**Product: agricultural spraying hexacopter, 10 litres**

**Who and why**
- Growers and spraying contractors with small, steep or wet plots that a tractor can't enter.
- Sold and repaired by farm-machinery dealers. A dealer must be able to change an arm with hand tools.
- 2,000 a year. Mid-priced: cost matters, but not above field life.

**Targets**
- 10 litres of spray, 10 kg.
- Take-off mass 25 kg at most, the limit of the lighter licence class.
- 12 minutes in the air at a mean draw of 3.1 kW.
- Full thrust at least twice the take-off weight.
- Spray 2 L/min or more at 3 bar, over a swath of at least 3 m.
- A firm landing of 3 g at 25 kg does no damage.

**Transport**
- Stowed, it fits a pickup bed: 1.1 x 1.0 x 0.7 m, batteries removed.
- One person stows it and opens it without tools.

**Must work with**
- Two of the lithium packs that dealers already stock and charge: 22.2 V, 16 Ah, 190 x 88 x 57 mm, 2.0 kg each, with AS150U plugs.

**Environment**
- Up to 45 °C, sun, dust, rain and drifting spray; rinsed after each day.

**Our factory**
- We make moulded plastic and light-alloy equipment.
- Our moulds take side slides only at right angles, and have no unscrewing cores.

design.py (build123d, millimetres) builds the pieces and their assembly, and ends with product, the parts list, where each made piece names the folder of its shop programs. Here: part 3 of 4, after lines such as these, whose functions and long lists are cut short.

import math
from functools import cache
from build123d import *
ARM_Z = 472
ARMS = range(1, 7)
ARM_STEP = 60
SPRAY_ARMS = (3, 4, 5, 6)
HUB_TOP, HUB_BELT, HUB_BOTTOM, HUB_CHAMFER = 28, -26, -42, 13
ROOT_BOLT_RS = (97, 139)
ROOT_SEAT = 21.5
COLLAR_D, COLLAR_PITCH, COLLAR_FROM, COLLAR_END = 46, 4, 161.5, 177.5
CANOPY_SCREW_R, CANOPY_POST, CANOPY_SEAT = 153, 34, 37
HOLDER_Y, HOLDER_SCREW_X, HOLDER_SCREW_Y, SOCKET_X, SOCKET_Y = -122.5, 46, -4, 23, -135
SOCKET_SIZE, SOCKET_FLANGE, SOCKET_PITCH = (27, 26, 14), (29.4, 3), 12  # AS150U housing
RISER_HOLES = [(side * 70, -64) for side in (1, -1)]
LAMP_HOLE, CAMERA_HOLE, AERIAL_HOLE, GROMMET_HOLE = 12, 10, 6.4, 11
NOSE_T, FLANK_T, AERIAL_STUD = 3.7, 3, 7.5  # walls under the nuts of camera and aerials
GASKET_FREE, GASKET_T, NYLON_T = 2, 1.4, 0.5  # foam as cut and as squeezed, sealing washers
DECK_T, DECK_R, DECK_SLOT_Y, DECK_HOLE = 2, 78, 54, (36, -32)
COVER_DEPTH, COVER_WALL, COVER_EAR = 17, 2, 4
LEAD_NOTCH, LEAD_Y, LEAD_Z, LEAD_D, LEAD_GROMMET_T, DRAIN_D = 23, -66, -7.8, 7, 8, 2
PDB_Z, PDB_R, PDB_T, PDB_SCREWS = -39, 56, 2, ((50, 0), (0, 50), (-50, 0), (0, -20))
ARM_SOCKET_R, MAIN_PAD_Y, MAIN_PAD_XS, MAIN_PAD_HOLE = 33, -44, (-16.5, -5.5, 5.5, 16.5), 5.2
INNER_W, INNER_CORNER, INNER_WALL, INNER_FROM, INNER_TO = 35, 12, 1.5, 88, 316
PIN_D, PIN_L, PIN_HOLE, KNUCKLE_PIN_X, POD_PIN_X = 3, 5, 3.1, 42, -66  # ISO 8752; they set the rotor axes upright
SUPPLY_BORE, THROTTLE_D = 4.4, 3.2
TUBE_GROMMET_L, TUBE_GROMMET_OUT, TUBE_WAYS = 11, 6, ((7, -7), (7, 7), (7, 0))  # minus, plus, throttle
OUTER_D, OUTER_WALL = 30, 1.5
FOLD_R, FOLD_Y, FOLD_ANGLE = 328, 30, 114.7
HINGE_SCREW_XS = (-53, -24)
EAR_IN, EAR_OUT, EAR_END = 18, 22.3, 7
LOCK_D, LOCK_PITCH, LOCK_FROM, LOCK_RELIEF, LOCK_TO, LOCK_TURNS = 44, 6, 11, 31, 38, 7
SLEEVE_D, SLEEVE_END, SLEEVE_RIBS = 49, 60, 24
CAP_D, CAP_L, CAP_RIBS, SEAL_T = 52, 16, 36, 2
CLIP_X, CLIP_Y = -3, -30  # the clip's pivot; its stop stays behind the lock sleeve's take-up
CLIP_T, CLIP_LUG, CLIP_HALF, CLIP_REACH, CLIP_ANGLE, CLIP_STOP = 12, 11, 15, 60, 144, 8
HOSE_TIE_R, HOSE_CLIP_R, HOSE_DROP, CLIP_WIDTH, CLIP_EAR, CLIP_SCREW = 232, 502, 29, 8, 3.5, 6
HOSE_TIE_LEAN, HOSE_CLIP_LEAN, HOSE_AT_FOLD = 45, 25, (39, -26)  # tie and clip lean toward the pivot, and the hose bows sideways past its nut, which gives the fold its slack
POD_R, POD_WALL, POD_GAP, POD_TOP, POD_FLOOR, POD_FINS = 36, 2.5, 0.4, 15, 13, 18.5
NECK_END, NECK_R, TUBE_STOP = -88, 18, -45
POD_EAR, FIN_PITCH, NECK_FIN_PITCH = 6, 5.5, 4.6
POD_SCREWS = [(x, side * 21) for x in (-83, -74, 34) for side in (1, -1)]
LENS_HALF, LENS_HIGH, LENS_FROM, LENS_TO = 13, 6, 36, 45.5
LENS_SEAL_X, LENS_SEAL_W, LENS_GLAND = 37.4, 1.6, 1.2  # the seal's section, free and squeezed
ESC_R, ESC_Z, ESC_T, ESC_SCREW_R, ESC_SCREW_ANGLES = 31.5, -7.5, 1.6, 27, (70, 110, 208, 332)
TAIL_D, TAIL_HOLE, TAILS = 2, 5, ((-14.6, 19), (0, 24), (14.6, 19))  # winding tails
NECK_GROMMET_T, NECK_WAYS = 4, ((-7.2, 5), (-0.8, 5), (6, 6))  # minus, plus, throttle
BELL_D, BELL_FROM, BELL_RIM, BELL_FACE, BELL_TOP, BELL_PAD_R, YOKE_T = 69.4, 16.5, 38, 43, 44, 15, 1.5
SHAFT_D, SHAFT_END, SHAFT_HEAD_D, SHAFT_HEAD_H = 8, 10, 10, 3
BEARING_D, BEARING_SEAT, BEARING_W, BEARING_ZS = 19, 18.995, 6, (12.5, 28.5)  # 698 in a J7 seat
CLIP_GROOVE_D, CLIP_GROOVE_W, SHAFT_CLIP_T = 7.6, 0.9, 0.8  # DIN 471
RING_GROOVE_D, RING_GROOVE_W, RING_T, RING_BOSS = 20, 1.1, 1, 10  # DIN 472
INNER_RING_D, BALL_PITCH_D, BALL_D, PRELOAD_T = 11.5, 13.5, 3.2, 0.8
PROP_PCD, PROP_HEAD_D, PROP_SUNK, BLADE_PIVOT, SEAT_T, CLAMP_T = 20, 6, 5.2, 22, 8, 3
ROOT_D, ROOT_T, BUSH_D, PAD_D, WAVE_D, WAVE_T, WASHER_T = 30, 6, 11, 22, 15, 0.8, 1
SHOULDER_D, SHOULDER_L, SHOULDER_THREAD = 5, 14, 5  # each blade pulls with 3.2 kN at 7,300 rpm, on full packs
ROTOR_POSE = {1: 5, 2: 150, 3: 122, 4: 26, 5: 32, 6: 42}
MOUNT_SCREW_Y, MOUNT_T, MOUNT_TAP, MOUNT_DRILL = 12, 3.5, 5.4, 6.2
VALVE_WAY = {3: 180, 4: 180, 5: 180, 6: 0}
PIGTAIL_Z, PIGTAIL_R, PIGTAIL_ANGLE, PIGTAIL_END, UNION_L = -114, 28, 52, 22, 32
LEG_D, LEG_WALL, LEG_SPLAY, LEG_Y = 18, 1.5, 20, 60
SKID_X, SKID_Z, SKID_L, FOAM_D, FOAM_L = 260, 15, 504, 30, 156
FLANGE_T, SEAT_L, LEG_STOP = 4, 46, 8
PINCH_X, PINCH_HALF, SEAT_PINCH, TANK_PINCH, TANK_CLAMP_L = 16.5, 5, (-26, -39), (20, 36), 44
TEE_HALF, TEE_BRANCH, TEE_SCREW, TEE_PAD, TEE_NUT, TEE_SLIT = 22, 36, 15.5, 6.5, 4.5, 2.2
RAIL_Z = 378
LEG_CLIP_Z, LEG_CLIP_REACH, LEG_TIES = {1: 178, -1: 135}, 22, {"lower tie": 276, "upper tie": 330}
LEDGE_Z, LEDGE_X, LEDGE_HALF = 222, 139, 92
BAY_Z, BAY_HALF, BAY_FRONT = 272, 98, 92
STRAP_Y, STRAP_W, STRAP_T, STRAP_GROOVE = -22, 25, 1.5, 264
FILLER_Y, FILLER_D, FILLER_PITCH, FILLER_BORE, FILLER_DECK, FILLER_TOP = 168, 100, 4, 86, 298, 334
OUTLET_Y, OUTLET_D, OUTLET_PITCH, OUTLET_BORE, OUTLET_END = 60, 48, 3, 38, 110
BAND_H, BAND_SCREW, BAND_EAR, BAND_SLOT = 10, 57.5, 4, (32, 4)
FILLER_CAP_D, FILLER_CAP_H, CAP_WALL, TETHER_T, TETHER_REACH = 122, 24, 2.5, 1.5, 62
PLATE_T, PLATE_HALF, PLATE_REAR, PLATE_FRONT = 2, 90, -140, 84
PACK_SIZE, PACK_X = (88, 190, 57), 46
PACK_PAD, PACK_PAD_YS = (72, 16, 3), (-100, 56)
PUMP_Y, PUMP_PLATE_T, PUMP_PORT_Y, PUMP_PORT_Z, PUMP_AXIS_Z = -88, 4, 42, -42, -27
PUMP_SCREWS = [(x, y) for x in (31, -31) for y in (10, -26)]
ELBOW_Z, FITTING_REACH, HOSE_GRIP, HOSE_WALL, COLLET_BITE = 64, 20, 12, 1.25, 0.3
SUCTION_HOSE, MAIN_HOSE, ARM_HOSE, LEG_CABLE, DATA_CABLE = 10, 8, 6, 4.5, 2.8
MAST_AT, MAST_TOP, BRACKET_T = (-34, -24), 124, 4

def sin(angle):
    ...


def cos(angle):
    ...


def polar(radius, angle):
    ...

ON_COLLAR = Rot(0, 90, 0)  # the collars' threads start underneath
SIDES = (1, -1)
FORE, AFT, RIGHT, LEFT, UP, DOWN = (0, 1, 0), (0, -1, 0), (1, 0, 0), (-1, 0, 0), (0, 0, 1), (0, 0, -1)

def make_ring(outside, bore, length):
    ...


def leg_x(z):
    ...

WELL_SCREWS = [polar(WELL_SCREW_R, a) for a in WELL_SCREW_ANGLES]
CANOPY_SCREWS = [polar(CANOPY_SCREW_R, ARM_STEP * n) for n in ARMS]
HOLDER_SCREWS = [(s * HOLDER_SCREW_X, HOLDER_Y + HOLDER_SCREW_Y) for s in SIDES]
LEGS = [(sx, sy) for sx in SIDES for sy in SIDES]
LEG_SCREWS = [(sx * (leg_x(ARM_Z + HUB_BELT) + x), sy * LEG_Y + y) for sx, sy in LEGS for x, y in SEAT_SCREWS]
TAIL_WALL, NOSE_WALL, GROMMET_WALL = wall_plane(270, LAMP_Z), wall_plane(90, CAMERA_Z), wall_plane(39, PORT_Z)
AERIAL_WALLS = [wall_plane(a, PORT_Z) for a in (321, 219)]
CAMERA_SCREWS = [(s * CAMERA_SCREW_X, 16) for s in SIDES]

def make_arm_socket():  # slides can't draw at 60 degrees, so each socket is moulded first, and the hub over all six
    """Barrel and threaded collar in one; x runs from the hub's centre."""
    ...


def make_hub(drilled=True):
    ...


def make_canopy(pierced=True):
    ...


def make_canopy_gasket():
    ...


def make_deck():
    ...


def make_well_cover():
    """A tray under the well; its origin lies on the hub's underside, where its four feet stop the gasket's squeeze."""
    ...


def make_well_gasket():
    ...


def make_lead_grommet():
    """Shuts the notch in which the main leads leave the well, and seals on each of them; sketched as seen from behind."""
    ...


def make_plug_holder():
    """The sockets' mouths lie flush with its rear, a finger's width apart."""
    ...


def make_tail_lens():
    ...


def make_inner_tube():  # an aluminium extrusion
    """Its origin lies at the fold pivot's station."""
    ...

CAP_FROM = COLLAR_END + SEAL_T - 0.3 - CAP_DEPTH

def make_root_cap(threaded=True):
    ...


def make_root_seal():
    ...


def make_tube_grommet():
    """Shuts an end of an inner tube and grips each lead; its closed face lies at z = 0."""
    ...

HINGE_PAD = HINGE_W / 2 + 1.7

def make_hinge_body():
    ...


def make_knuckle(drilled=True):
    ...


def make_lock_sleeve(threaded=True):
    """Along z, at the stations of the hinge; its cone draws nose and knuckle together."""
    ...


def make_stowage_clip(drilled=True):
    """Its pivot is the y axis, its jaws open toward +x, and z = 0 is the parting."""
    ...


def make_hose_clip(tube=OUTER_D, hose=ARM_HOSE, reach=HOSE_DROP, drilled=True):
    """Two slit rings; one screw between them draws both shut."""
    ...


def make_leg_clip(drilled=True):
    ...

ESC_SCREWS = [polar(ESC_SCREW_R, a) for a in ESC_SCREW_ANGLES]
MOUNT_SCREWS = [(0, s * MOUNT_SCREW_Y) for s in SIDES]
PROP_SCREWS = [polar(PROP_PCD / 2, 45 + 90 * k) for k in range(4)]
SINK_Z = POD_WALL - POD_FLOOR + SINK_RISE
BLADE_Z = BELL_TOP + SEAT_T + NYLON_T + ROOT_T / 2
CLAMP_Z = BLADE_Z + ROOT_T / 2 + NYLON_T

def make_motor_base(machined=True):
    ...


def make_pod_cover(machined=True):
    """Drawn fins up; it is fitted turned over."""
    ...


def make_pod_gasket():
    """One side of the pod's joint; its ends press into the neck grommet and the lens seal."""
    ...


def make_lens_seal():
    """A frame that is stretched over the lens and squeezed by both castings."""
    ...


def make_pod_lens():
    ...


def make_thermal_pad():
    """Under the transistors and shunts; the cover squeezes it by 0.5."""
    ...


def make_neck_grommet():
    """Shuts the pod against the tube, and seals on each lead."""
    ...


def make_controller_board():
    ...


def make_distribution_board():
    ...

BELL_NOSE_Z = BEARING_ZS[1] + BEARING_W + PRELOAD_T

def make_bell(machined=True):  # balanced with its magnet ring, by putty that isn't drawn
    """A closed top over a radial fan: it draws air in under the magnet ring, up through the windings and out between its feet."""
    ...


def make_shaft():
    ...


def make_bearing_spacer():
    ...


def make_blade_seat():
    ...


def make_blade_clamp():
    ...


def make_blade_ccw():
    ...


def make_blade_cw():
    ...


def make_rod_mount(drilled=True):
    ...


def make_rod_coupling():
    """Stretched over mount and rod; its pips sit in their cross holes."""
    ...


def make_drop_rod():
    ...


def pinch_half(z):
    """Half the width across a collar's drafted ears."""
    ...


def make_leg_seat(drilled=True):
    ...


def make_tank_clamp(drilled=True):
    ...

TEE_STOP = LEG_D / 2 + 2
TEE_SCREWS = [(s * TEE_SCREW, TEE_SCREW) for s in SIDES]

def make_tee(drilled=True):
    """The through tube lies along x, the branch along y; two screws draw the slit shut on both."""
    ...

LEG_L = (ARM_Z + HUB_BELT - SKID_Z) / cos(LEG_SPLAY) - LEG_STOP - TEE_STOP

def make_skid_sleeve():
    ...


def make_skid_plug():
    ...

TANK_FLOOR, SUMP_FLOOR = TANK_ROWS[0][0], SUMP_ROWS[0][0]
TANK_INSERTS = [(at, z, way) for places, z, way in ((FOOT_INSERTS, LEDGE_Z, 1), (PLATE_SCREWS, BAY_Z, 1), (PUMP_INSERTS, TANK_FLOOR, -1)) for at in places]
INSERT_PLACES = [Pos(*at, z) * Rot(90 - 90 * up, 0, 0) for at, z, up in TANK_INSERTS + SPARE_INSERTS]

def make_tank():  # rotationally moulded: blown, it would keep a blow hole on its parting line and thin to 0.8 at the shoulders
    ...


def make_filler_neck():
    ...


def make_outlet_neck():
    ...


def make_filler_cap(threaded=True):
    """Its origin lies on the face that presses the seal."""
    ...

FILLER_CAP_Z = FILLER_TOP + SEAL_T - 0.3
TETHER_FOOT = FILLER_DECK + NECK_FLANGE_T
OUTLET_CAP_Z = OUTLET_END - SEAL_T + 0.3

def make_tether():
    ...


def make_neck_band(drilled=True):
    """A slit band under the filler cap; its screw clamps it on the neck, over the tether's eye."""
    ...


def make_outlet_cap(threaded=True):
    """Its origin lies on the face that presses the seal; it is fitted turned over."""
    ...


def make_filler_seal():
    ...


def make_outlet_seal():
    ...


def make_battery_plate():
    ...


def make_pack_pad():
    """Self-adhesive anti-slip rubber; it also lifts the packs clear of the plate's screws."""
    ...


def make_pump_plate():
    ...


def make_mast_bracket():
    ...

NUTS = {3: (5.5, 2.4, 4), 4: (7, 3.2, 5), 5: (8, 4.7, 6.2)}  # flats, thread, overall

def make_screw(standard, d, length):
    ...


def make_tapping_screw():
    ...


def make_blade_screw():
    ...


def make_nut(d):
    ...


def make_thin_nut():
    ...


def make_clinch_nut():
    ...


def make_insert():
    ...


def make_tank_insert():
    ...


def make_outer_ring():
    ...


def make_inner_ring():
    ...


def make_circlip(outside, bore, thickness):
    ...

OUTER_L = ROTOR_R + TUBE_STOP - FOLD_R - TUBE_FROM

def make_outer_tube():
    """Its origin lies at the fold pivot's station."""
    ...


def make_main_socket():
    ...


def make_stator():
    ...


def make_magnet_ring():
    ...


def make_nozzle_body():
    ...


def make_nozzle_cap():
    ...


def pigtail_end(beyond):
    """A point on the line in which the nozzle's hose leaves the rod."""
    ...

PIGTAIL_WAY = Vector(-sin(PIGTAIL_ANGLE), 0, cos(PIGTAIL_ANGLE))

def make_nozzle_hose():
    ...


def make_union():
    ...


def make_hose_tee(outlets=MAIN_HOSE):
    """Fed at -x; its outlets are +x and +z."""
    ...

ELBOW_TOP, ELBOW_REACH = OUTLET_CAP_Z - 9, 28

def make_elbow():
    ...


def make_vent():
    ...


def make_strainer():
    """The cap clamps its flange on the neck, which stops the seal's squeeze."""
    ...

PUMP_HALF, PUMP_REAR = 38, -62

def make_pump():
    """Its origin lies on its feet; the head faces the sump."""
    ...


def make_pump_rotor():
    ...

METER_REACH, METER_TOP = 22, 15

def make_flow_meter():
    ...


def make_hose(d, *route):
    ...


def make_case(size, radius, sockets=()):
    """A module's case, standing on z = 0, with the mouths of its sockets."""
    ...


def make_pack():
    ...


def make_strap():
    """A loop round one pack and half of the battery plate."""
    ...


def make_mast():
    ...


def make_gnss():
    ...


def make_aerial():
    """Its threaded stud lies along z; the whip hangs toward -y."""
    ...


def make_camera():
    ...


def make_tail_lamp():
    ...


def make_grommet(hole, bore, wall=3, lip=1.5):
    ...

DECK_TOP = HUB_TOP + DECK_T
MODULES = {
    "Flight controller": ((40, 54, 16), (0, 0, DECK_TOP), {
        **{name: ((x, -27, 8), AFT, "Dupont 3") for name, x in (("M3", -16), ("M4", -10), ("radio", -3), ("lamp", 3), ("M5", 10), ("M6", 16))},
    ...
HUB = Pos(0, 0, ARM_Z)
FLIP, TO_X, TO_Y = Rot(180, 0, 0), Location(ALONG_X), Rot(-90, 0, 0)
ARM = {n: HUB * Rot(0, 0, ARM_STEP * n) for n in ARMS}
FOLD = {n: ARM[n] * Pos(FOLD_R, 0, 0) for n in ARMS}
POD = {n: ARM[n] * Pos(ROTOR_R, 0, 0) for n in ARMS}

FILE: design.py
ROTOR = {n: POD[n] * Rot(0, 0, ROTOR_POSE[n] - ARM_STEP * n) for n in ARMS}
BLADES = [(n, ROTOR[n] * Rot(0, 0, a) * Pos(BLADE_PIVOT, 0, 0)) for n in ARMS for a in (0, 180)]
TUBE_GROMMETS = {"root": (INNER_FROM - TUBE_GROMMET_OUT, 1), "fold": (INNER_TO + TUBE_GROMMET_OUT, -1)}  # radius of the closed face, way into the tube
GROMMETS = [HUB * place for place in (*(Pos(*p, HUB_BELT) * FLIP for p in RISER_HOLES), GROMMET_WALL.location)]
FILLER, OUTLET = Pos(0, FILLER_Y, 0), Pos(0, OUTLET_Y, 0)
BAND = FILLER * Pos(0, 0, TETHER_FOOT + TETHER_T + 0.5 + BAND_H / 2)
PACK_Z = BAY_Z + PLATE_T + PACK_PAD[2]
PUMP = Pos(0, PUMP_Y, TANK_FLOOR - PUMP_PLATE_T)
MAST = FOLD[1] * Pos(*MAST_AT, 0)
METER = Pos(-96, -48, 95) * Rot(0, -28, 0)
MAIN_TEE = Pos(-163, -105, 76) * Rot(0, 52, 0) * Rot(-70, 0, 0) * Rot(0, 0, -30)  # the last turn keeps the right hose off the stubble
SIDE_TEES = [Pos(-168, -84, 345) * Rot(0, -50, 0) * Rot(-90, 0, 0), Pos(186, -92, 284) * Rot(0, -85, 0) * Rot(90, 0, 0)]
BACK = Rot(0, 0, 180)
TEE_FEED, TEE_RUN, TEE_SIDE = (port * Pos(FITTING_REACH, 0, 0) for port in (BACK, Pos(), Rot(0, -90, 0)))
HOSES = {  # diameter, socket, points, socket
    "Suction hose": (SUCTION_HOSE, OUTLET * Pos(ELBOW_REACH, 0, ELBOW_Z), (98, 10, 88), PUMP * Pos(PUMP_HALF, PUMP_PORT_Y, PUMP_PORT_Z)),
    "Pump hose": (MAIN_HOSE, PUMP * Pos(-PUMP_HALF, PUMP_PORT_Y, PUMP_PORT_Z) * BACK, METER * Pos(METER_REACH, 0, 0)),
    "Meter hose": (MAIN_HOSE, METER * Pos(-METER_REACH, 0, 0) * BACK, MAIN_TEE * TEE_SIDE),
    "Left hose": (MAIN_HOSE, MAIN_TEE * TEE_FEED, (-216, -99, 121), (-218, -97, 220), (-205, -90, 288), SIDE_TEES[0] * TEE_FEED),
    "Right hose": (MAIN_HOSE, MAIN_TEE * TEE_RUN, (0, -102, 95), (124, -101, 121), (171, -98, 188), SIDE_TEES[1] * TEE_FEED),
}
SEAT_Z = ARM_Z + HUB_BELT
LENS = {1: "Pod lens-1", 2: "Pod lens-2", 3: "Pod lens-3", 4: "Red pod lens-1", 5: "Red pod lens-2", 6: "Pod lens-4"}


def leg(sx, sy, z):
    """On a leg's axis at height z: z runs up the leg, x outward."""
    return Pos(sx * leg_x(z), sy * LEG_Y, z) * Rot(0, 0, 90 - 90 * sx) * Rot(0, -LEG_SPLAY, 0)


def pinch(collar_at, z, outward, end):
    """The seat of a pinch screw (end 1), which faces away from the other leg, or of its nut (end -1)."""
    side = outward * end
    return collar_at * Pos(PINCH_X, side * (pinch_half(z) + 0.02), z) * Rot(-90 * side, 0, 0)


PINCHES = [(leg(sx, sy, z), at, sx * sy) for z, stations in ((SEAT_Z, SEAT_PINCH), (LEDGE_Z, TANK_PINCH)) for sx, sy in LEGS for at in stations]
TEES = [*(leg(sx, sy, RAIL_Z) * Location(Plane((0, 0, 0), (0, 0, sx * sy), RIGHT)) for sx, sy in LEGS), *(leg(*s, SKID_Z) * TO_X for s in LEGS)]
LEG_CLIPS = [leg(sx, -1, z) * Rot(0, 0, -90 * sx) for sx, z in LEG_CLIP_Z.items()]
HOSE_CLIPS = {n: ARM[n] * Pos(HOSE_CLIP_R, 0, 0) * Rot(HOSE_CLIP_LEAN, 0, 0) * Rot(0, 90, 0) for n in SPRAY_ARMS}
CLIP_SCREWS = [clip * Pos(tube / 2 + CLIP_SCREW, 0, 0) * TO_Y for clips, tube in ((HOSE_CLIPS.values(), OUTER_D), (LEG_CLIPS, LEG_D)) for clip in clips]


def at(place, *point):
    return list((place * Pos(*point)).position)


def way(place, *direction):
    return list((place * Pos(*direction)).position - place.position)


def copies(name, each=1, *sets):
    """The names of a piece's copies in the given sets of so many each."""
    return [f"{name}-{each * (n - 1) + k + 1}" for n in sets or (1,) for k in range(each)]


def put(names, come=UP, travel=60, **more):
    return {"put": [names] if isinstance(names, str) else names, "from": list(come), "travel": travel, **more}


def inside(names, wall):
    """Nuts come down into the hub, then out to its wall."""
    return {"put": names, "path": [list(wall.z_dir * -8), [0, 0, 40]]}


def threaded(name):
    return {"put": [name], "in_place": "threaded"}


def thread(male, d, pitch, start, end):
    return {"male": male, "d": d, "pitch": pitch, "from": list(start), "to": list(end)}


# ---- Wiring
# VBAT 44.4 V: 74 A in a loaded hover, 35 A with the tank empty; plugs and leads bear 90 A without end and 150 A in a climb.
# Two 6S packs are put in series on the distribution board; unplugging either cuts every drive. Each socket's resistor contact charges the capacitors before its main contact makes.
# PUMP 44.4 V, 1.4 A, fused 5 A: distribution board J11. PMU 44.4 V, 0.2 A, fused 2 A: J12. +5V, 1.4 A of 3: power module, through the flight controller.
# +12V, 0.1 A (gate drivers, pod lamp) and +3V3 (processor, current amplifiers): made from VBAT on each controller board.
# Motor n: sensorless, soldered to controller board n, which limits its current; "Arm n supply" feeds that from ARMn, fused 50 A against shorts, and "Arm n throttle" comes from the flight controller's Mn.
# Pump: its own driver, by "Pump lead". Flow meter, tail lamp and receiver: flight controller, each by its lead. GNSS and compass: CAN hub. Camera and aerials: receiver.
# Flight current and the packs' mid-point: distribution board J13, by "Gauge lead". Battery, tank and position go down to the pilot, and routes come up, by "Telemetry link".
FREE = {  # free lengths; those in the outer tubes have 53 to spare, of which the fold takes 45
    **{f"Main lead {k}": [25, 59] for k in range(1, 5)}, **{f"{name} {k}": [length] for k in (1, 2) for name, length in (("Pack lead", 265), ("Aerial lead", 115))},
    **{f"Arm {n} supply": [68, 240, 392, 29, 73, 240, 392, 29] for n in ARMS}, **{f"Arm {n} throttle": [75 if n % 3 else 128, 240, 392, 21] for n in ARMS},
    **{f"Arm {n} hose": [length, 282, 156] for n, length in zip(SPRAY_ARMS, (172, 186, 242, 222))},
    "Pump lead": [285, 105, 59, 150, 85, 80, 55], "Flow meter lead": [145, 151, 59, 150, 130], "GNSS lead": [65, 90, 120, 115], "Power module lead": [80], "Gauge lead": [150],
    "Supply link": [70], "CAN link": [65], "Radio link": [45], "Telemetry link": [95], "Tail lamp lead": [160], "Camera lead": [295]}
HOVER_AMPS, ARM_AMPS = 74, 28
SERVO_PINS = (("{}", "white"), ("+5V", "red"), ("GND", "black"))
CAN_PINS = (("+5V", "red"), ("CAN_H", "yellow"), ("CAN_L", "green"), ("GND", "black"))
POWER_PINS = (("+5V", "red"), ("+5V", "red"), None, ("VOLTAGE", "white"), ("GND", "black"), ("GND", "black"))
GAUGE_PINS = (None, ("CURRENT", "yellow"), ("MID_SENSE", "white"), ("GND", "black"))
TELEMETRY_PINS = (None, ("DOWNLINK", "yellow"), ("UPLINK", "green"), None, None, ("GND", "black"))
CAMERA_PINS = (("+5V", "red"), ("D-", "white"), ("D+", "green"), ("GND", "black"))


def in_hub(*points):
    return [at(HUB, *point) for point in points]


def plug(module, socket, **more):
    _, place, sockets = MODULES[module]
    mouth, out, kind = sockets[socket]
    return {"on": f"{module}-1", "by": kind, "at": at(HUB * Pos(*place), *mouth), "out": out, "row": UP, "after": f"{module}-1", "keyed": "marked sleeve", **more}


def lead(copy, place, point, out, by="lead"):
    return {"on": copy, "by": by, "at": at(place, *point), "out": way(place, *out)}


def hold(how, copy, place, point, along):
    return {how: copy, "at": at(place, *point), "along": way(place, *along)}


def harness(name, after, ends, *runs, **more):
    """A run is its cover, then its ends, holds and points; each end or hold gets its free length to the next."""
    lengths = iter(FREE.get(name, ()))
    via = lambda stops: [*(item for stop in stops[:-1] for item in ([stop, next(lengths, 0)] if isinstance(stop, str) else [stop])), stops[-1]]
    return {"name": name, "after": after, "ends": ends, "runs": [{"via": via(stops), **({"cover": cover} if cover else {})} for cover, *stops in runs], **more}


def pair(minus, plus, size, amps, ends="ab"):
    return [[net, *(f"{end}.{pin}" for end in ends), f"{size} silicone {colour}", amps] for pin, net, colour in ((1, minus, "black"), (2, plus, "red"))]


def wires(pins, amps, signal=""):
    return [[pin[0].format(signal), f"a.{k}", f"b.{k}", f"AWG26 {pin[1]}", amps if pin[1] in ("red", "black") else 0.01] for k, pin in enumerate(pins, 1) if pin]


def cable(kind, d, pins, amps, signal=""):
    return [{"kind": kind, "d": d, "from": "a", "to": "b", "cores": [[net.format(signal), str(k), str(k), colour, amps] for k, (net, colour) in enumerate(pins, 1)]}]


def supply_harnesses():
    z, half = HUB_BOTTOM - SOCKET_SIZE[2] / 2, SOCKET_SIZE[1] / 2
    poles = [(2, -1, -1, "GND", "black"), (2, -1, 1, "MID", "red"), (1, 1, -1, "MID", "black"), (1, 1, 1, "PACK", "red")]  # socket, its side, the contact's side
    for k, (x, (socket, side, contact, net, colour)) in enumerate(zip(MAIN_PAD_XS, poles), 1):
        yield harness(f"Main lead {k}", f"Main socket-{socket}", {"a": {"board": "Distribution board-1", "ref": f"J{6 + k}", "out": (0, -cos(52), -sin(52)), "after": "Distribution board-1"},
                                                                "b": lead(f"Main socket-{socket}", HUB, (side * SOCKET_X + contact * SOCKET_PITCH / 2, SOCKET_Y + half, z), FORE, "solder")},
                      [None, "a", "seal", "b"], holds={"seal": hold("by", "Lead grommet-1", HUB, (x, LEAD_Y, HUB_BOTTOM + LEAD_Z), AFT)}, wires=[[net, "a.1", "b.1", f"AWG6 silicone {colour}", HOVER_AMPS]])
    for k, (s, nets) in enumerate(((1, ("MID", "PACK")), (-1, ("GND", "MID"))), 1):
        yield harness(f"Pack lead {k}", "Battery strap-2", {"a": {**lead(f"Main socket-{k}", HUB, (s * SOCKET_X, SOCKET_Y - half, z), AFT, "AS150"), "row": RIGHT, "keyed": "either pack fits either socket"},
                                                           "b": {**lead(f"Battery-{k}", Pos(), (s * (PACK_X + PACK_SIZE[0] / 2), -100, PACK_Z + 32), (s, 0, 0)), "row": (0, s, 0), "pitch": 8}},
                      [None, "a", [s * 40, -206, 414], [s * 82, -196, 376], [s * 124, -138, 336], [s * 122, -106, 314], "b"], wires=pair(*nets, "AWG6", HOVER_AMPS))
    x, y = DECK_HOLE
    size, place, _ = MODULES["Power module"]
    yield harness("Power module lead", "Power module-1", {"a": {"board": "Distribution board-1", "ref": "J12"}, "b": lead("Power module-1", HUB * Pos(*place), (8, -size[1] / 2, 8), AFT)},
                  [None, "a", *in_hub((-x, y, HUB_TOP)), "b"], wires=pair("GND", "PMU", "AWG20", 0.2))
    yield harness("Gauge lead", "Deck-1", {"a": {"board": "Distribution board-1", "ref": "J13", "after": "@well"}, "b": plug("Flight controller", "gauge")},
                  ["twisted", "a", *in_hub((4, -26, 0), (26, -24, 20), (x - 2, y + 3, DECK_TOP), (38, -16, 52), (42, 0, 46)), "b"], wires=wires(GAUGE_PINS, 0.01))


def arm_harnesses(n):
    """Each lead is sealed and held by three grommets: in both ends of the inner tube, and in the pod's neck. It is drawn through them on a pull wire, and then gets its plug."""
    board = f"Controller board-{n}"
    pads = lambda ref, rise=40: {"board": board, "ref": ref, "out": way(POD[n], -cos(rise), 0, sin(rise)), "after": board}

    def grommets(k):
        in_tube = {f"{name} {k}": hold("by", copy, ARM[n], (r + 2 * inward, *TUBE_WAYS[k]), RIGHT) for copy, (name, (r, inward)) in zip(copies("Tube grommet", 2, n), TUBE_GROMMETS.items())}
        return {**in_tube, f"neck {k}": {**hold("by", f"Neck grommet-{n}", POD[n], (TUBE_STOP + NECK_GROMMET_T / 2, *NECK_WAYS[k]), RIGHT), "after": f"Neck grommet-{n}"}}

    minus, plus, throttle = map(grommets, range(3))
    yield harness(f"Arm {n} supply", f"@pod {n}", {"a": {"board": "Distribution board-1", "ref": f"J{n}", "keyed": "all six are alike", "fitted_in_place": True}, "b": pads("J1"), "c": pads("J4")},
                  [None, "a", at(ARM[n], 46, -3, 4), *minus, "b"], [None, "a", at(ARM[n], 46, 6, 11), *plus, "c"], holds={**minus, **plus},
                  wires=[["GND", "a.1", "b.1", "AWG12 silicone black", ARM_AMPS], [f"ARM{n}>VBAT", "a.2", "c.1", "AWG12 silicone red", ARM_AMPS]])
    x, y, _ = MODULES["Flight controller"][2][f"M{n}"][0]
    yield harness(f"Arm {n} throttle", f"@pod {n}", {"a": plug("Flight controller", f"M{n}", fitted_in_place=True), "b": pads("J2", 70)},
                  [None, "a", *in_hub((x, math.copysign(DECK_SLOT_Y, y), HUB_TOP - 2)), *throttle, "b"], holds=throttle,
                  cables=[{"kind": "2x0.14 twisted-pair silicone cable", "d": THROTTLE_D, "from": "a", "to": "b", "cores": [["PWM", "1", "1", "white", 0.01], ["GND", "3", "2", "black", 0.01]]}])


def leg_harnesses():
    """The pump's and the flow meter's leads climb the rear legs into the hub."""
    x, y = RISER_HOLES[0]
    holds = lambda k, s: {"clip": hold("by", f"Leg clip-{k}", LEG_CLIPS[k - 1], (LEG_CLIP_REACH, 0, 0), UP),
                          **{name: hold("tie", f"Leg-{2 * k}", leg(s, -1, z), (0, -s * (LEG_D + LEG_CABLE + 0.4) / 2, 0), UP) for name, z in LEG_TIES.items()},
                          "seal": hold("by", f"Riser grommet-{k}", GROMMETS[k - 1], (0, 0, -1.5), DOWN)}
    climb = lambda s: ["clip", at(leg(s, -1, LEDGE_Z + 20), 0, -s * (LEG_D - 1), 0), *LEG_TIES, at(HUB, s * 104, -82, -80), "seal", at(HUB, s * x, y, HUB_TOP - 4)]
    yield harness("Pump lead", "Flight controller-1", {"a": lead("Pump-1", PUMP * Pos(0, -36, PUMP_AXIS_Z) * Rot(0, 45, 0), (22, 0, 0), RIGHT), "b": {"board": "Distribution board-1", "ref": "J11", "fitted_in_place": True},
                                                       "c": plug("Flight controller", "pump", fitted_in_place=True)},
                  ["sleeve", "a", [66, -120, 78], [124, -112, 62], [162, -96, 80], [194, -80, 138], *climb(1), "split"], [None, "split", *in_hub((*DECK_HOLE, HUB_TOP)), "b"], ["twisted", "split", *in_hub((48, -20, 42)), "c"],
                  holds={**holds(1, 1), "split": {"at": at(HUB, 54, -49, 44), "along": (-1, 1, 0)}},
                  wires=[*pair("GND", "PUMP", "AWG20", 1.4), ["PUMP_PWM", "a.3", "c.1", "AWG26 white", 0.01], ["GND", "a.4", "c.3", "AWG26 black", 0.01]])
    yield harness("Flow meter lead", "Flight controller-1", {"a": lead("Flow meter-1", METER * Rot(0, -135, 0), (15, 11, 0), RIGHT), "b": plug("Flight controller", "meter", fitted_in_place=True)},
                  [None, "a", [-145, -46, 102], [-190, -66, 92], *climb(-1), *in_hub((-64, -44, 46)), "b"], holds=holds(2, -1), cables=cable("3x0.25 PUR cable", LEG_CABLE, SERVO_PINS, 0.02, "FLOW"))

def avionics_harnesses():
    link = lambda name, module, out, socket, points, cores: harness(name, module + "-1", {"a": plug(module, out), "b": plug("Flight controller", socket)}, ["twisted", "a", *in_hub(*points), "b"], wires=cores)
    yield link("Supply link", "Power module", "out", "power", [(-24, 54, 48)], wires(POWER_PINS, 0.7))
    yield link("CAN link", "CAN hub", "in", "can", [(5, 60, 44)], wires(CAN_PINS, 0.1))
    yield link("Radio link", "Receiver", "out", "radio", [(-3, -62, 42)], wires(SERVO_PINS, 0.8, "SBUS"))
    yield link("Telemetry link", "Receiver", "data", "telemetry", [(26, -66, 40), (26, -42, 48), (34, -28, 46)], wires(TELEMETRY_PINS, 0.01))
    tail, nose = (HUB * wall.location for wall in (TAIL_WALL, NOSE_WALL))
    yield harness("Tail lamp lead", "Flight controller-1", {"a": lead("Tail lamp-1", tail, (0, 0, -4), DOWN), "b": plug("Flight controller", "lamp")},
                  ["bonded", "a", *in_hub((6, -148, 24), (28, -130, 33), (32, -100, 42), (8, -66, 40)), "b"], wires=wires(SERVO_PINS, 0.06, "LAMP"))
    yield harness("Camera lead", "Receiver-1", {"a": lead("Camera-1", nose, (0, 6, -3), DOWN), "b": plug("Receiver", "camera")},
                  [None, "a", *in_hub((-4, 148, 22), (-24, 128, 36), (-34, 80, 50), (-24, 0, 56), (-16, -66, 46)), "b"], cables=cable("4x0.08 twisted-pair cable", DATA_CABLE, CAMERA_PINS, 0.4))
    yield harness("GNSS lead", "CAN hub-1", {"a": lead("GNSS receiver-1", MAST, (-26, 0, MAST_TOP + 6), DOWN), "b": plug("CAN hub", "gnss", fitted_in_place=True)},
                  [None, "a", "mast", "arm", "seal", *in_hub((92, 88, 34), (56, 104, 35)), "b"], cables=cable("4x0.08 twisted-pair cable", DATA_CABLE, CAN_PINS, 0.1),
                  holds={"mast": hold("tie", "Mast-1", MAST, (-6.1, 0, 72), DOWN), "arm": hold("tie", "Inner tube-1", ARM[1], (HOSE_TIE_R, 0, INNER_W / 2 + 1.6), LEFT),
                         "seal": hold("by", "Wall grommet-1", GROMMETS[2], (0, 0, -1.5), DOWN)})
    for k, (s, wall) in enumerate(zip(SIDES, AERIAL_WALLS), 1):
        yield harness(f"Aerial lead {k}", "Receiver-1", {"a": lead(f"Aerial-{k}", HUB * wall.location, (0, 0, -AERIAL_STUD), DOWN), "b": plug("Receiver", f"aerial {k}", exit=FORE)},
                      [None, "a", at(HUB * wall.location, 0, 8, -16), *in_hub((s * 90, -88, 33), (s * 40, -88, 33)), "b"], cables=[{"kind": "coax 1.13", "d": 1.13, "from": "a", "to": "b"}])


def arm_hose(n):
    k = SPRAY_ARMS.index(n) + 1
    tee, port, points = {3: (1, TEE_SIDE, [[-172, -30, 372], [-184, -18, 430]]), 4: (1, TEE_RUN, [[-118, -110, 402], [-90, -166, 438]]),
                         5: (2, TEE_SIDE, [[166, -150, 312], [124, -146, 392], [114, -162, 438]]), 6: (2, TEE_RUN, [[186, -62, 380], [192, -2, 436]])}[n]
    below, aside = (INNER_W / 2 - INNER_CORNER + c for c in polar(INNER_CORNER + ARM_HOSE / 2 + 0.2, HOSE_TIE_LEAN))
    return harness(f"Arm {n} hose", "Side tee-2", {"a": lead(f"Side tee-{tee}", SIDE_TEES[tee - 1] * port, (0, 0, 0), RIGHT, "fitting"), "b": lead(f"Union-{k}", POD[n], pigtail_end(PIGTAIL_END + UNION_L), PIGTAIL_WAY, "fitting")},
                   [None, "a", *points, "tie", *(at(FOLD[n], x, *HOSE_AT_FOLD) for x in (0, SLEEVE_END)), "clip", "b"], cables=[{"kind": "white PU hose 6x4", "d": ARM_HOSE, "from": "a", "to": "b"}],
                   holds={"tie": hold("tie", f"Inner tube-{n}", ARM[n], (HOSE_TIE_R, aside, -below), RIGHT), "clip": hold("by", f"Hose clip-{k}", HOSE_CLIPS[n], (HOSE_DROP, 0, 0), UP)})


# ---- Order of assembly
def clip_steps(k):
    return [put(f"Ring screw-{k}", way(CLIP_SCREWS[k - 1], *UP), 20), put(f"Ring nut-{k}", way(CLIP_SCREWS[k - 1], *DOWN), 15)]


def arm_steps(n):
    """Builds arm n with its motor on the hub, from groups joined aside."""
    out, back, one = way(ARM[n], 1, 0, 0), way(ARM[n], -1, 0, 0), lambda name: f"{name}-{n}"
    bearing = lambda k: [copies(ring, 2, n)[k] for ring in ("Bearing outer ring", "Bearing inner ring")]
    screwed_on = lambda name, pitch, *moves: {"put": [one(name)], "path": [way(ARM[n], move, 0, 0) for move in moves], "lead": pitch, "at": at(FOLD[n], 0, 0, 0)}
    return [
        {"group": f"bell {n}", "steps": [{"put": [one("Bell")]}, put(one("Shaft")), put(one("Magnet ring"), DOWN)]},
        {"group": f"lens {n}", "steps": [{"put": [LENS[n]]}, put(one("Lens seal"), back, 10)]},
        {"group": f"pod {n}", "steps": [
            {"put": [one("Motor base")]}, put(bearing(1), DOWN), put(one("Bearing spacer"), DOWN), put(bearing(0), DOWN), put(one("Retaining ring"), DOWN), put(one("Pod pin")),
            put(copies("Tail grommet", 3, n)), put(one("Stator")), put(one("Preload washer")), put(f"@bell {n}"), put(one("Shaft clip"), DOWN),
            put(one("Controller board"), DOWN), put(copies("Board screw", 4, n), DOWN), put(one("Neck grommet"), DOWN), put(f"@lens {n}", DOWN)]},
        {"group": f"outer arm {n}", "steps": [{"put": [one("Outer tube")]}, put(one("Knuckle"), back, 70), put(one("Knuckle pin"), way(ARM[n], *FORE), 20)]},
        {"group": f"inner arm {n}", "steps": [{"put": [one("Inner tube")]}, *(  # the nuts go in on the press's horn
            {"put": copies("Clinch nut", 2, 4 * (n - 1) + k), "path": [way(ARM[n] * Rot(a, 0, 0), 0, 0, -3), way(ARM[n], 50, 0, 0)]} for k, a in enumerate(HINGE_SIDES, 1)),
            *map(put, copies("Tube grommet", 2, n), (back, out))]},
        put(f"@inner arm {n}", out, 110), put(copies("Root nut", 2, n), DOWN, 30), put(copies("Root bolt", 2, n)), put(one("Root seal"), out, 150), screwed_on("Root cap", COLLAR_PITCH, CAP_L, 150),
        put(one("Hinge body"), out, 70), *([put("Mast bracket-1"), put(copies("Mast screw", 2))] if n == 1 else []),
        *(put(names, way(ARM[n] * Rot(a, 0, 0), *UP), 20) for a in HINGE_SIDES if (names := [f"Hinge screw-{k + 1}" for k, s in enumerate(HINGE_SCREWS) if s[:2] == (n, a)])),
        put(one("Stowage clip"), way(ARM[n], *AFT)), put(one("Clip bolt")), put(one("Clip nut"), DOWN),
        put(f"@outer arm {n}", out, 70), *map(put, copies("Pivot washer", 2, n), (UP, DOWN)), put(one("Pivot bolt"), UP, 70), put(one("Pivot nut"), DOWN),
        screwed_on("Lock sleeve", LOCK_PITCH, LOCK_PITCH * LOCK_TURNS, 300), *(step for k, arm in enumerate(SPRAY_ARMS, 1) if arm == n for step in (put(f"Hose clip-{k}", out, 170), *clip_steps(k))),
        put(f"@pod {n}"), put([*copies("Pod gasket", 2, n), one("Thermal pad")], DOWN), put(one("Pod cover"), DOWN), put(copies("Pod screw", 6, n))]


HINGE_SIDES = (0, 90, 180, 270)
HINGE_SCREWS = [(n, a, x) for n in ARMS for a in HINGE_SIDES for x in HINGE_SCREW_XS if (n, a) != (1, 0)]


def bolts(kind, k, seat):
    return [put(copies(f"{kind} nut", 2, k), way(seat, *DOWN), 15), put(copies(f"{kind} screw", 2, k), way(seat, *UP), 25)]


def pinch_steps(*collars):
    return [step for k in collars for step in bolts("Pinch", k, pinch(*PINCHES[2 * k - 2], 1))[::-1]]


def gear_steps():
    """Rails, tank clamps, clips and skids slide up the legs in turn."""
    down = [way(leg(*s, 0), *DOWN) for s in LEGS]
    bar = lambda name, k, first: [{"group": f"{name} {k}", "steps": [{"put": [f"{name}-{k}"]}, put(f"Tee-{first}", FORE, 220), put(f"Tee-{first + 1}", AFT, 220)]}, put(f"@{name} {k}", down[2 * k - 1], 420)]
    return [put(copies("Leg seat", 4), DOWN), put(copies("Seat screw", 16), DOWN, 20), *(put(f"Leg-{k + 1}", down[k]) for k in range(4)),
            *bar("Rail", 1, 1), *bar("Rail", 2, 3), *(put(f"Tank clamp-{k + 1}", down[k], 280) for k in range(4)),
            *(step for k in (1, 2) for step in (put(f"Leg clip-{k}", down[2 * k - 1], 200), *clip_steps(len(SPRAY_ARMS) + k))), *bar("Skid", 1, 5), *bar("Skid", 2, 7),
            *pinch_steps(1, 2, 3, 4), *(step for k, tee in enumerate(TEES, 1) for step in bolts("Tee", k, tee)),
            *(put([f"{name}-{k}", f"{name}-{k + 2}"], come, 170) for name in ("Skid sleeve", "Skid plug") for k, come in ((1, FORE), (2, AFT)))]


def rod_steps(k, n):
    one = lambda name: f"{name}-{k}"
    return [put(one("Rod mount"), DOWN), put(copies("Mount screw", 2, k), DOWN), put(one("Rod coupling"), DOWN), put(one("Drop rod"), DOWN), put(one("Nozzle body"), DOWN), put(one("Nozzle cap"), DOWN),
            threaded(one("Nozzle hose")), put(one("Union"), way(POD[n], *PIGTAIL_WAY), 20)]


if __name__ == "__main__":
    arm_socket, canopy, tank = make_arm_socket(), make_canopy(), make_tank()
    inner_tube, root_cap, root_seal, hinge_body, knuckle = make_inner_tube(), make_root_cap(), make_root_seal(), make_hinge_body(), make_knuckle()
    lock_sleeve, stowage_clip, hose_clip, leg_clip = make_lock_sleeve(), make_stowage_clip(), make_hose_clip(), make_leg_clip()
    motor_base, pod_cover, pod_gasket, pod_lens, thermal_pad = make_motor_base(), make_pod_cover(), make_pod_gasket(), make_pod_lens(), make_thermal_pad()
    controller_board, stator, magnet_ring, bell, shaft = make_controller_board(), make_stator(), make_magnet_ring(), make_bell(), make_shaft()
    outer_ring, inner_ring, spacer, preload_washer = make_outer_ring(), make_inner_ring(), make_bearing_spacer(), make_ring(INNER_RING_D, SHAFT_D + 0.2, PRELOAD_T)
    shaft_clip, retaining_ring, spring_pin = make_circlip(11, CLIP_GROOVE_D, SHAFT_CLIP_T), make_circlip(RING_GROOVE_D, 17, RING_T), make_ring(PIN_D, 1.8, PIN_L)
    blade_seat, blade_clamp, blade_ccw, blade_cw, blade_screw = make_blade_seat(), make_blade_clamp(), make_blade_ccw(), make_blade_cw(), make_blade_screw()
    wave_washer, washer, sealing_washer = make_ring(WAVE_D, 5.3, WAVE_T), make_ring(10, 5.3, WASHER_T), make_ring(7, 3.2, NYLON_T)
    blade_bush, blade_washer = make_ring(BUSH_D, SHOULDER_D + 0.02, ROOT_T), make_ring(PAD_D, 5.3, NYLON_T)
    tail_grommet, neck_grommet, tube_grommet, lens_seal = make_grommet(TAIL_HOLE, 1.6, POD_WALL, 1), make_neck_grommet(), make_tube_grommet(), make_lens_seal()
    thin_nut, clinch_nut, outer_tube, pack_pad = make_thin_nut(), make_clinch_nut(), make_outer_tube(), make_pack_pad()
    rod_mount, coupling, drop_rod, nozzle_body, nozzle_cap = make_rod_mount(), make_rod_coupling(), make_drop_rod(), make_nozzle_body(), make_nozzle_cap()
    nozzle_hose, union, side_tee, aerial, pack = make_nozzle_hose(), make_union(), make_hose_tee(ARM_HOSE), make_aerial(), make_pack()
    leg_seat, tank_clamp, tee, skid_sleeve, skid_plug = make_leg_seat(), make_tank_clamp(), make_tee(), make_skid_sleeve(), make_skid_plug()
    RAIL_L = 2 * (LEG_Y - TEE_STOP)
    leg_tube, skid, rail = (make_ring(LEG_D, LEG_D - 2 * LEG_WALL, length) for length in (LEG_L, SKID_L, RAIL_L))
    strap, riser_grommet, insert, tank_insert, tapping_screw, main_socket = make_strap(), make_grommet(GROMMET_HOLE, LEG_CABLE - 0.2), make_insert(), make_tank_insert(), make_tapping_screw(), make_main_socket()
    SCREWS = {"Root bolt": ("ISO4762", 4, 50), "Pivot bolt": ("ISO7380", 5, 55), "Clip bolt": ("ISO4762", 3, 35), "Hinge screw": ("ISO7380", 3, 8), "Mast screw": ("ISO7380", 3, 12),
              "Pod screw": ("ISO4762", 3, 12), "Board screw": ("ISO7380", 3, 6), "Propeller screw": ("ISO4762", 3, 8), "Mount screw": ("ISO4762", 3, 8), "Seat screw": ("ISO4762", 3, 10),
              "Pinch screw": ("ISO4762", 3, 14), "Tee screw": ("ISO4762", 3, 16), "Tank screw": ("ISO7380", 4, 10), "Cover screw": ("ISO7380", 3, 8), "Pump screw": ("ISO4762", 3, 6),
              "Ring screw": ("ISO4762", 3, 12), "Camera screw": ("ISO7380", 3, 12), "Band screw": ("ISO4762", 3, 14)}
    screw, nut = {name: make_screw(*size) for name, size in SCREWS.items()}, {d: make_nut(d) for d in NUTS}
    module = {name: HUB * Pos(*place) * make_case(size, 2, sockets.values()) for name, (size, place, sockets) in MODULES.items()}
    COVER_SCREWS = [(WELL_SCREWS, HUB_BOTTOM - COVER_EAR, 180), (HOLDER_SCREWS, HUB_BOTTOM - 3, 180), (WELL_SCREWS, DECK_TOP, 0), (CANOPY_SCREWS, CANOPY_SEAT + NYLON_T, 0)]
    GRIPS = {LEDGE_Z: FLANGE_T, BAY_Z: PLATE_T, TANK_FLOOR: -PUMP_PLATE_T}

    assembly = Compound(children=[
        HUB * make_hub(),  # Hub-1
        *[ARM[n] * arm_socket for n in ARMS],  # Arm socket
        HUB * canopy,  # Canopy-1
        HUB * Pos(0, 0, HUB_TOP) * make_canopy_gasket(),  # Canopy gasket-1
        *[HUB * Pos(*p, CANOPY_SEAT) * sealing_washer for p in CANOPY_SCREWS],  # Canopy washer
        HUB * Pos(0, 0, HUB_TOP) * make_deck(),  # Deck-1
        HUB * Pos(0, 0, HUB_BOTTOM) * make_well_cover(),  # Well cover-1
        HUB * Pos(0, 0, HUB_BOTTOM - GASKET_FREE) * make_well_gasket(),  # Well gasket-1
        HUB * Pos(0, LEAD_Y + LEAD_GROMMET_T / 2, HUB_BOTTOM) * Rot(90, 0, 0) * make_lead_grommet(),  # Lead grommet-1
        HUB * Pos(0, 0, PDB_Z) * make_distribution_board(),  # Distribution board-1
        HUB * Pos(0, HOLDER_Y, HUB_BOTTOM) * make_plug_holder(),  # Plug holder-1
        *[HUB * Pos(s * SOCKET_X, SOCKET_Y, HUB_BOTTOM - SOCKET_SIZE[2]) * main_socket for s in SIDES],  # Main socket
        *[HUB * Pos(*p, PDB_Z + PDB_T) * tapping_screw for p in PDB_SCREWS],  # Tapping screw
        *[HUB * NOSE_WALL.location * Pos(*p, 3) * screw["Camera screw"] for p in CAMERA_SCREWS],  # Camera screw
        *[HUB * NOSE_WALL.location * Pos(*p, -NOSE_T) * FLIP * nut[3] for p in CAMERA_SCREWS],  # Camera nut
        *[HUB * Pos(*p, z) * insert for places, z in ((CANOPY_SCREWS, CANOPY_POST), (WELL_SCREWS, HUB_TOP)) for p in places],  # Insert
        *[HUB * Pos(*p, z) * FLIP * insert for places, z in ((WELL_SCREWS + HOLDER_SCREWS, HUB_BOTTOM), (LEG_SCREWS, HUB_BELT)) for p in places],  # Insert
        *[HUB * Pos(*p, z) * Rot(a, 0, 0) * screw["Cover screw"] for places, z, a in COVER_SCREWS for p in places],  # Cover screw
        module["Flight controller"],  # Flight controller-1
        module["Power module"],  # Power module-1
        module["CAN hub"],  # CAN hub-1
        module["Receiver"],  # Receiver-1
        HUB * NOSE_WALL.location * make_camera(),  # Camera-1
        HUB * TAIL_WALL.location * make_tail_lamp(),  # Tail lamp-1
        HUB * TAIL_WALL.location * make_tail_lens(),  # Tail lens-1
        *[place * riser_grommet for place in GROMMETS[:2]],  # Riser grommet
        GROMMETS[2] * make_grommet(GROMMET_HOLE, DATA_CABLE - 0.2),  # Wall grommet-1
        *[HUB * wall.location * aerial for wall in AERIAL_WALLS],  # Aerial
        *[HUB * wall.location * Pos(0, 0, -FLANK_T) * FLIP * thin_nut for wall in AERIAL_WALLS],  # Aerial nut
        FOLD[1] * Pos(0, 0, HINGE_PAD) * make_mast_bracket(),  # Mast bracket-1
        *[FOLD[1] * Pos(x, 0, HINGE_PAD + BRACKET_T) * screw["Mast screw"] for x in HINGE_SCREW_XS],  # Mast screw
        MAST * Pos(0, 0, HINGE_PAD + BRACKET_T) * make_mast(),  # Mast-1
        MAST * Pos(0, 0, MAST_TOP) * make_gnss(),  # GNSS receiver-1
        *[FOLD[n] * inner_tube for n in ARMS],  # Inner tube
        *[FOLD[n] * Rot(a, 0, 0) * Pos(x, 0, INNER_W / 2 - INNER_WALL) * FLIP * clinch_nut for n in ARMS for a in HINGE_SIDES for x in HINGE_SCREW_XS],  # Clinch nut
        *[ARM[n] * Location(Plane((r, 0, 0), FORE, (inward, 0, 0))) * tube_grommet for n in ARMS for r, inward in TUBE_GROMMETS.values()],  # Tube grommet
        *[ARM[n] * Pos(CAP_FROM, 0, 0) * ON_COLLAR * root_cap for n in ARMS],  # Root cap
        *[ARM[n] * Pos(COLLAR_END, 0, 0) * TO_X * root_seal for n in ARMS],  # Root seal
        *[ARM[n] * Pos(r, 0, ROOT_SEAT) * screw["Root bolt"] for n in ARMS for r in ROOT_BOLT_RS],  # Root bolt
        *[ARM[n] * Pos(r, 0, -ROOT_SEAT) * FLIP * nut[4] for n in ARMS for r in ROOT_BOLT_RS],  # Root nut
        *[FOLD[n] * hinge_body for n in ARMS],  # Hinge body
        *[FOLD[n] * Rot(a, 0, 0) * Pos(x, 0, HINGE_PAD) * screw["Hinge screw"] for n, a, x in HINGE_SCREWS],  # Hinge screw
        *[FOLD[n] * Pos(0, FOLD_Y, z) * washer for n in ARMS for z in (EAR_OUT, -EAR_OUT - WASHER_T)],  # Pivot washer
        *[FOLD[n] * Pos(0, FOLD_Y, EAR_OUT + WASHER_T) * screw["Pivot bolt"] for n in ARMS],  # Pivot bolt
        *[FOLD[n] * Pos(0, FOLD_Y, -EAR_OUT - WASHER_T) * FLIP * nut[5] for n in ARMS],  # Pivot nut
        *[FOLD[n] * Pos(CLIP_X, CLIP_Y, 0) * Location(Plane((0, 0, 0), LEFT, FORE)) * stowage_clip for n in ARMS],  # Stowage clip
        *[FOLD[n] * Pos(CLIP_X, CLIP_Y, CLIP_HALF) * screw["Clip bolt"] for n in ARMS],  # Clip bolt
        *[FOLD[n] * Pos(CLIP_X, CLIP_Y, -CLIP_HALF) * FLIP * nut[3] for n in ARMS],  # Clip nut
        *[FOLD[n] * knuckle for n in ARMS],  # Knuckle
        *[FOLD[n] * TO_X * lock_sleeve for n in ARMS],  # Lock sleeve
        *[FOLD[n] * outer_tube for n in ARMS],  # Outer tube
        *[FOLD[n] * Pos(KNUCKLE_PIN_X, OUTER_D / 2 - OUTER_WALL, 0) * TO_Y * spring_pin for n in ARMS],  # Knuckle pin
        *[POD[n] * Pos(POD_PIN_X, 0, NECK_R - PIN_L) * spring_pin for n in ARMS],  # Pod pin
        *[POD[n] * motor_base for n in ARMS],  # Motor base
        *[POD[n] * FLIP * pod_cover for n in ARMS],  # Pod cover
        *[POD[n] * Rot(a, 0, 0) * Pos(0, 0, -0.5) * pod_gasket for n in ARMS for a in (0, 180)],  # Pod gasket
        *[POD[n] * Pos(LENS_FROM, 0, 0) * TO_X * pod_lens for n in ARMS if n not in (4, 5)],  # Pod lens
        *[POD[n] * Pos(LENS_FROM, 0, 0) * TO_X * pod_lens for n in (4, 5)],  # Red pod lens
        *[POD[n] * Pos(LENS_SEAL_X, 0, 0) * TO_X * lens_seal for n in ARMS],  # Lens seal
        *[POD[n] * Pos(*p, POD_EAR) * screw["Pod screw"] for n in ARMS for p in POD_SCREWS],  # Pod screw
        *[POD[n] * Pos(0, 0, ESC_Z) * controller_board for n in ARMS],  # Controller board
        *[POD[n] * Pos(*p, ESC_Z) * FLIP * screw["Board screw"] for n in ARMS for p in ESC_SCREWS],  # Board screw
        *[POD[n] * Pos(0, 0, SINK_Z) * thermal_pad for n in ARMS],  # Thermal pad
        *[POD[n] * Pos(TUBE_STOP, 0, 0) * TO_X * neck_grommet for n in ARMS],  # Neck grommet
        *[POD[n] * Pos(*p, POD_TOP) * tail_grommet for n in ARMS for p in TAILS],  # Tail grommet
        *[POD[n] * stator for n in ARMS],  # Stator
        *[POD[n] * Pos(0, 0, z) * outer_ring for n in ARMS for z in BEARING_ZS],  # Bearing outer ring
        *[POD[n] * Pos(0, 0, z) * inner_ring for n in ARMS for z in BEARING_ZS],  # Bearing inner ring
        *[POD[n] * Pos(0, 0, BEARING_ZS[0] + BEARING_W) * spacer for n in ARMS],  # Bearing spacer
        *[POD[n] * Pos(0, 0, BEARING_ZS[0] - RING_T) * retaining_ring for n in ARMS],  # Retaining ring
        *[POD[n] * Pos(0, 0, BEARING_ZS[0] - SHAFT_CLIP_T) * shaft_clip for n in ARMS],  # Shaft clip
        *[POD[n] * Pos(0, 0, BELL_NOSE_Z - PRELOAD_T) * preload_washer for n in ARMS],  # Preload washer
        *[ROTOR[n] * shaft for n in ARMS],  # Shaft
        *[ROTOR[n] * bell for n in ARMS],  # Bell
        *[ROTOR[n] * magnet_ring for n in ARMS],  # Magnet ring
        *[ROTOR[n] * Pos(0, 0, BELL_TOP) * blade_seat for n in ARMS],  # Blade seat
        *[ROTOR[n] * Pos(*p, BELL_TOP + SEAT_T - PROP_SUNK) * screw["Propeller screw"] for n in ARMS for p in PROP_SCREWS],  # Propeller screw
        *[pivot * Pos(0, 0, BLADE_Z) * blade_ccw for n, pivot in BLADES if n % 2],  # Blade CCW
        *[pivot * Pos(0, 0, BLADE_Z) * blade_cw for n, pivot in BLADES if not n % 2],  # Blade CW
        *[pivot * Pos(0, 0, BLADE_Z - ROOT_T / 2) * blade_bush for n, pivot in BLADES],  # Blade bush
        *[pivot * Pos(0, 0, z) * blade_washer for n, pivot in BLADES for z in (BELL_TOP + SEAT_T, CLAMP_Z - NYLON_T)],  # Blade washer
        *[ROTOR[n] * Pos(0, 0, CLAMP_Z) * blade_clamp for n in ARMS],  # Blade clamp
        *[pivot * Pos(0, 0, CLAMP_Z + CLAMP_T) * wave_washer for n, pivot in BLADES],  # Wave washer
        *[pivot * Pos(0, 0, CLAMP_Z + CLAMP_T + WAVE_T) * blade_screw for n, pivot in BLADES],  # Blade screw
        *[POD[n] * rod_mount for n in SPRAY_ARMS],  # Rod mount
        *[POD[n] * Pos(*p, -POD_FINS - MOUNT_T) * FLIP * screw["Mount screw"] for n in SPRAY_ARMS for p in MOUNT_SCREWS],  # Mount screw
        *[POD[n] * coupling for n in SPRAY_ARMS],  # Rod coupling
        *[POD[n] * drop_rod for n in SPRAY_ARMS],  # Drop rod
        *[POD[n] * Rot(0, 0, VALVE_WAY[n] - ARM_STEP * n) * nozzle_body for n in SPRAY_ARMS],  # Nozzle body
        *[POD[n] * nozzle_cap for n in SPRAY_ARMS],  # Nozzle cap
        *[POD[n] * nozzle_hose for n in SPRAY_ARMS],  # Nozzle hose
        *[POD[n] * Pos(pigtail_end(PIGTAIL_END)) * Rot(0, -PIGTAIL_ANGLE, 0) * union for n in SPRAY_ARMS],  # Union
        *[place * hose_clip for place in HOSE_CLIPS.values()],  # Hose clip
        *[leg(*s, SEAT_Z) * leg_seat for s in LEGS],  # Leg seat
        *[Pos(*p, SEAT_Z - FLANGE_T) * FLIP * screw["Seat screw"] for p in LEG_SCREWS],  # Seat screw
        *[leg(*s, SKID_Z) * Pos(0, 0, TEE_STOP) * leg_tube for s in LEGS],  # Leg
        *[leg(*s, LEDGE_Z) * tank_clamp for s in LEGS],  # Tank clamp
        *[pinch(*p, 1) * screw["Pinch screw"] for p in PINCHES],  # Pinch screw
        *[pinch(*p, -1) * nut[3] for p in PINCHES],  # Pinch nut
        *[place * tee for place in TEES],  # Tee
        *[place * Pos(*p, TEE_PAD) * screw["Tee screw"] for place in TEES for p in TEE_SCREWS],  # Tee screw
        *[place * Pos(*p, -TEE_NUT) * Rot(180, 0, 30) * nut[3] for place in TEES for p in TEE_SCREWS],  # Tee nut
        *[Pos(s * leg_x(RAIL_Z), -RAIL_L / 2, RAIL_Z) * TO_Y * rail for s in SIDES],  # Rail
        *[Pos(s * SKID_X, -SKID_L / 2, SKID_Z) * TO_Y * skid for s in SIDES],  # Skid
        *[Pos(sx * SKID_X, sy * SKID_L / 2, SKID_Z) * Rot(90 * sy, 0, 0) * skid_sleeve for sx, sy in LEGS],  # Skid sleeve
        *[Pos(sx * SKID_X, sy * SKID_L / 2, SKID_Z) * Rot(-90 * sy, 0, 0) * skid_plug for sx, sy in LEGS],  # Skid plug
        *[place * leg_clip for place in LEG_CLIPS],  # Leg clip
        *[place * Pos(0, 0, CLIP_EAR) * screw["Ring screw"] for place in CLIP_SCREWS],  # Ring screw
        *[place * Pos(0, 0, -CLIP_EAR) * FLIP * nut[3] for place in CLIP_SCREWS],  # Ring nut
        tank,  # Tank-1
        FILLER * Pos(0, 0, FILLER_DECK) * make_filler_neck(),  # Filler neck-1
        OUTLET * Pos(0, 0, SUMP_FLOOR) * FLIP * make_outlet_neck(),  # Outlet neck-1
        *[place * tank_insert for place in INSERT_PLACES],  # Tank insert
        *[Pos(*p, z + GRIPS[z]) * Rot(90 - 90 * up, 0, 0) * screw["Tank screw"] for p, z, up in TANK_INSERTS],  # Tank screw
        FILLER * Pos(0, 0, FILLER_CAP_Z) * make_filler_cap(),  # Filler cap-1
        FILLER * Pos(0, 0, FILLER_TOP) * make_filler_seal(),  # Filler seal-1
        FILLER * Pos(0, 0, FILLER_CAP_Z) * make_vent(),  # Vent-1
        FILLER * Pos(0, 0, TETHER_FOOT) * make_tether(),  # Tether-1
        BAND * make_neck_band(),  # Neck band-1
        BAND * Pos(BAND_EAR, BAND_SCREW, 0) * TO_X * screw["Band screw"],  # Band screw-1
        BAND * Pos(-BAND_EAR, BAND_SCREW, 0) * TO_X * FLIP * nut[3],  # Band nut-1
        OUTLET * Pos(0, 0, OUTLET_CAP_Z) * FLIP * make_outlet_cap(),  # Outlet cap-1
        OUTLET * Pos(0, 0, OUTLET_CAP_Z) * make_outlet_seal(),  # Outlet seal-1
        OUTLET * Pos(0, 0, OUTLET_CAP_Z) * make_strainer(),  # Strainer-1
        OUTLET * Pos(0, 0, ELBOW_Z) * make_elbow(),  # Elbow-1
        PUMP * make_pump_plate(),  # Pump plate-1
        PUMP * make_pump(),  # Pump-1
        PUMP * make_pump_rotor(),  # Pump rotor-1
        *[PUMP * Pos(*p, -3) * FLIP * screw["Pump screw"] for p in PUMP_SCREWS],  # Pump screw
        METER * make_flow_meter(),  # Flow meter-1
        MAIN_TEE * make_hose_tee(),  # Main tee-1
        *[place * side_tee for place in SIDE_TEES],  # Side tee
        make_hose(*HOSES["Suction hose"]),  # Suction hose-1
        make_hose(*HOSES["Pump hose"]),  # Pump hose-1
        make_hose(*HOSES["Meter hose"]),  # Meter hose-1
        make_hose(*HOSES["Left hose"]),  # Left hose-1
        make_hose(*HOSES["Right hose"]),  # Right hose-1
        Pos(0, 0, BAY_Z) * make_battery_plate(),  # Battery plate-1
        *[Pos(s * PACK_X, y, BAY_Z + PLATE_T) * pack_pad for s in SIDES for y in PACK_PAD_YS],  # Pack pad
        *[Pos(s * PACK_X, STRAP_Y, PACK_Z) * pack for s in SIDES],  # Battery
        *[Pos(s * PACK_X, STRAP_Y, BAY_Z) * strap for s in SIDES],  # Battery strap
    ])

    NYLON, BLACK, MILKY, ANODISED = "PA6-GF30", "#1c1d1f plastic", "#d8d4c8 plastic", "#1b1c1e anodised"
    ON_Z = lambda z: (0, 0, z)
    MADE = {  # material, finish
        **dict.fromkeys(("Well cover", "Plug holder", "Rod mount", "Leg seat", "Tank clamp", "Tee", "Blade CCW", "Blade CW"), (NYLON, BLACK)),
        **dict.fromkeys(("Hub", "Arm socket", "Root cap", "Hinge body", "Knuckle", "Lock sleeve"), (NYLON, BLACK)),
        **dict.fromkeys(("Stowage clip", "Hose clip", "Leg clip"), ("PA6", BLACK)),
        **dict.fromkeys(("Blade seat", "Blade clamp", "Mast bracket", "Pump plate"), ("aluminium 6061-T6", ANODISED)),
        **dict.fromkeys(("Inner tube", "Drop rod"), ("aluminium 6063-T6", ANODISED)),
        **dict.fromkeys(("Motor base", "Pod cover", "Bell"), ("aluminium A380", "black paint")),
        **dict.fromkeys(("Deck", "Battery plate"), ("phenolic laminate", BLACK)),
        **dict.fromkeys(("Pod gasket", "Lens seal", "Rod coupling", "Thermal pad"), ("silicone", "black rubber")),  # the pad is a ceramic-filled gap filler
        **dict.fromkeys(("Canopy gasket", "Well gasket", "Skid sleeve"), ("foam", "#2a2b2e foam")),  # closed-cell EPDM
        **dict.fromkeys(("Root seal", "Filler seal", "Outlet seal", "Skid plug", "Neck grommet", "Lead grommet", "Tube grommet", "Pack pad"), ("rubber EPDM", "black rubber")),
        **dict.fromkeys(("Distribution board", "Controller board"), ("FR4", "green plastic")),
        **dict.fromkeys(("Pod lens", "Tail lens"), ("PC", "clear")),
        "Canopy": ("ASA", "#1450d2 plastic"), "Shaft": ("stainless steel 420", "stainless steel"), "Bearing spacer": ("aluminium 6061-T6", "aluminium"),
        **dict.fromkeys(("Tank", "Filler neck", "Outlet neck"), ("HDPE", "#eeeeea plastic")),
        **dict.fromkeys(("Filler cap", "Outlet cap", "Tether", "Neck band"), ("PP", BLACK)),
    }
    PUMP_NAME, NOZZLE_NAME, CARBON = "brushless motor with diaphragm pump head and driver, 44 to 61 V 60 W, 5 L/min, 3.5 bar, IP67", "spray nozzle 110-015 with strainer, anti-drip valve and cap", "#232426 plastic"
    BOUGHT = {  # name, material, finish, grams, threads
        "Outer tube": (f"roll-wrapped carbon fibre tube 30 x 27, {OUTER_L:.0f} long, cut and drilled by its maker", "carbon fibre", CARBON, 68),
        "Leg": (f"roll-wrapped carbon fibre tube 18 x 15, {LEG_L:.0f} long", "carbon fibre", CARBON, 53),
        "Skid": (f"roll-wrapped carbon fibre tube 18 x 15, {SKID_L} long", "carbon fibre", CARBON, 61),
        "Rail": (f"roll-wrapped carbon fibre tube 18 x 15, {RAIL_L:.0f} long", "carbon fibre", CARBON, 12),
        "Stator": ("frameless brushless outer-rotor motor 6215, 24N28P, 180 rpm/V, 44 V 1300 W", "electrical steel", "copper", 215),
        "Magnet ring": ("frameless brushless outer-rotor motor 6215, 24N28P, 180 rpm/V, 44 V 1300 W", "steel", "black paint", 85),
        "Blade screw": ("low-head shoulder screw 5 x 14, M4 x 5, class 12.9, zinc flake", "steel", "zinc steel", 3.8, [thread(True, 4, 0.7, ON_Z(-SHOULDER_L), ON_Z(-SHOULDER_L - SHOULDER_THREAD))]),
        "Wave washer": ("wave spring washer 5.3 x 15 x 0.5, single bow, free height 1.2, 120 N at 0.8", "spring steel", "stainless steel", 0.2),
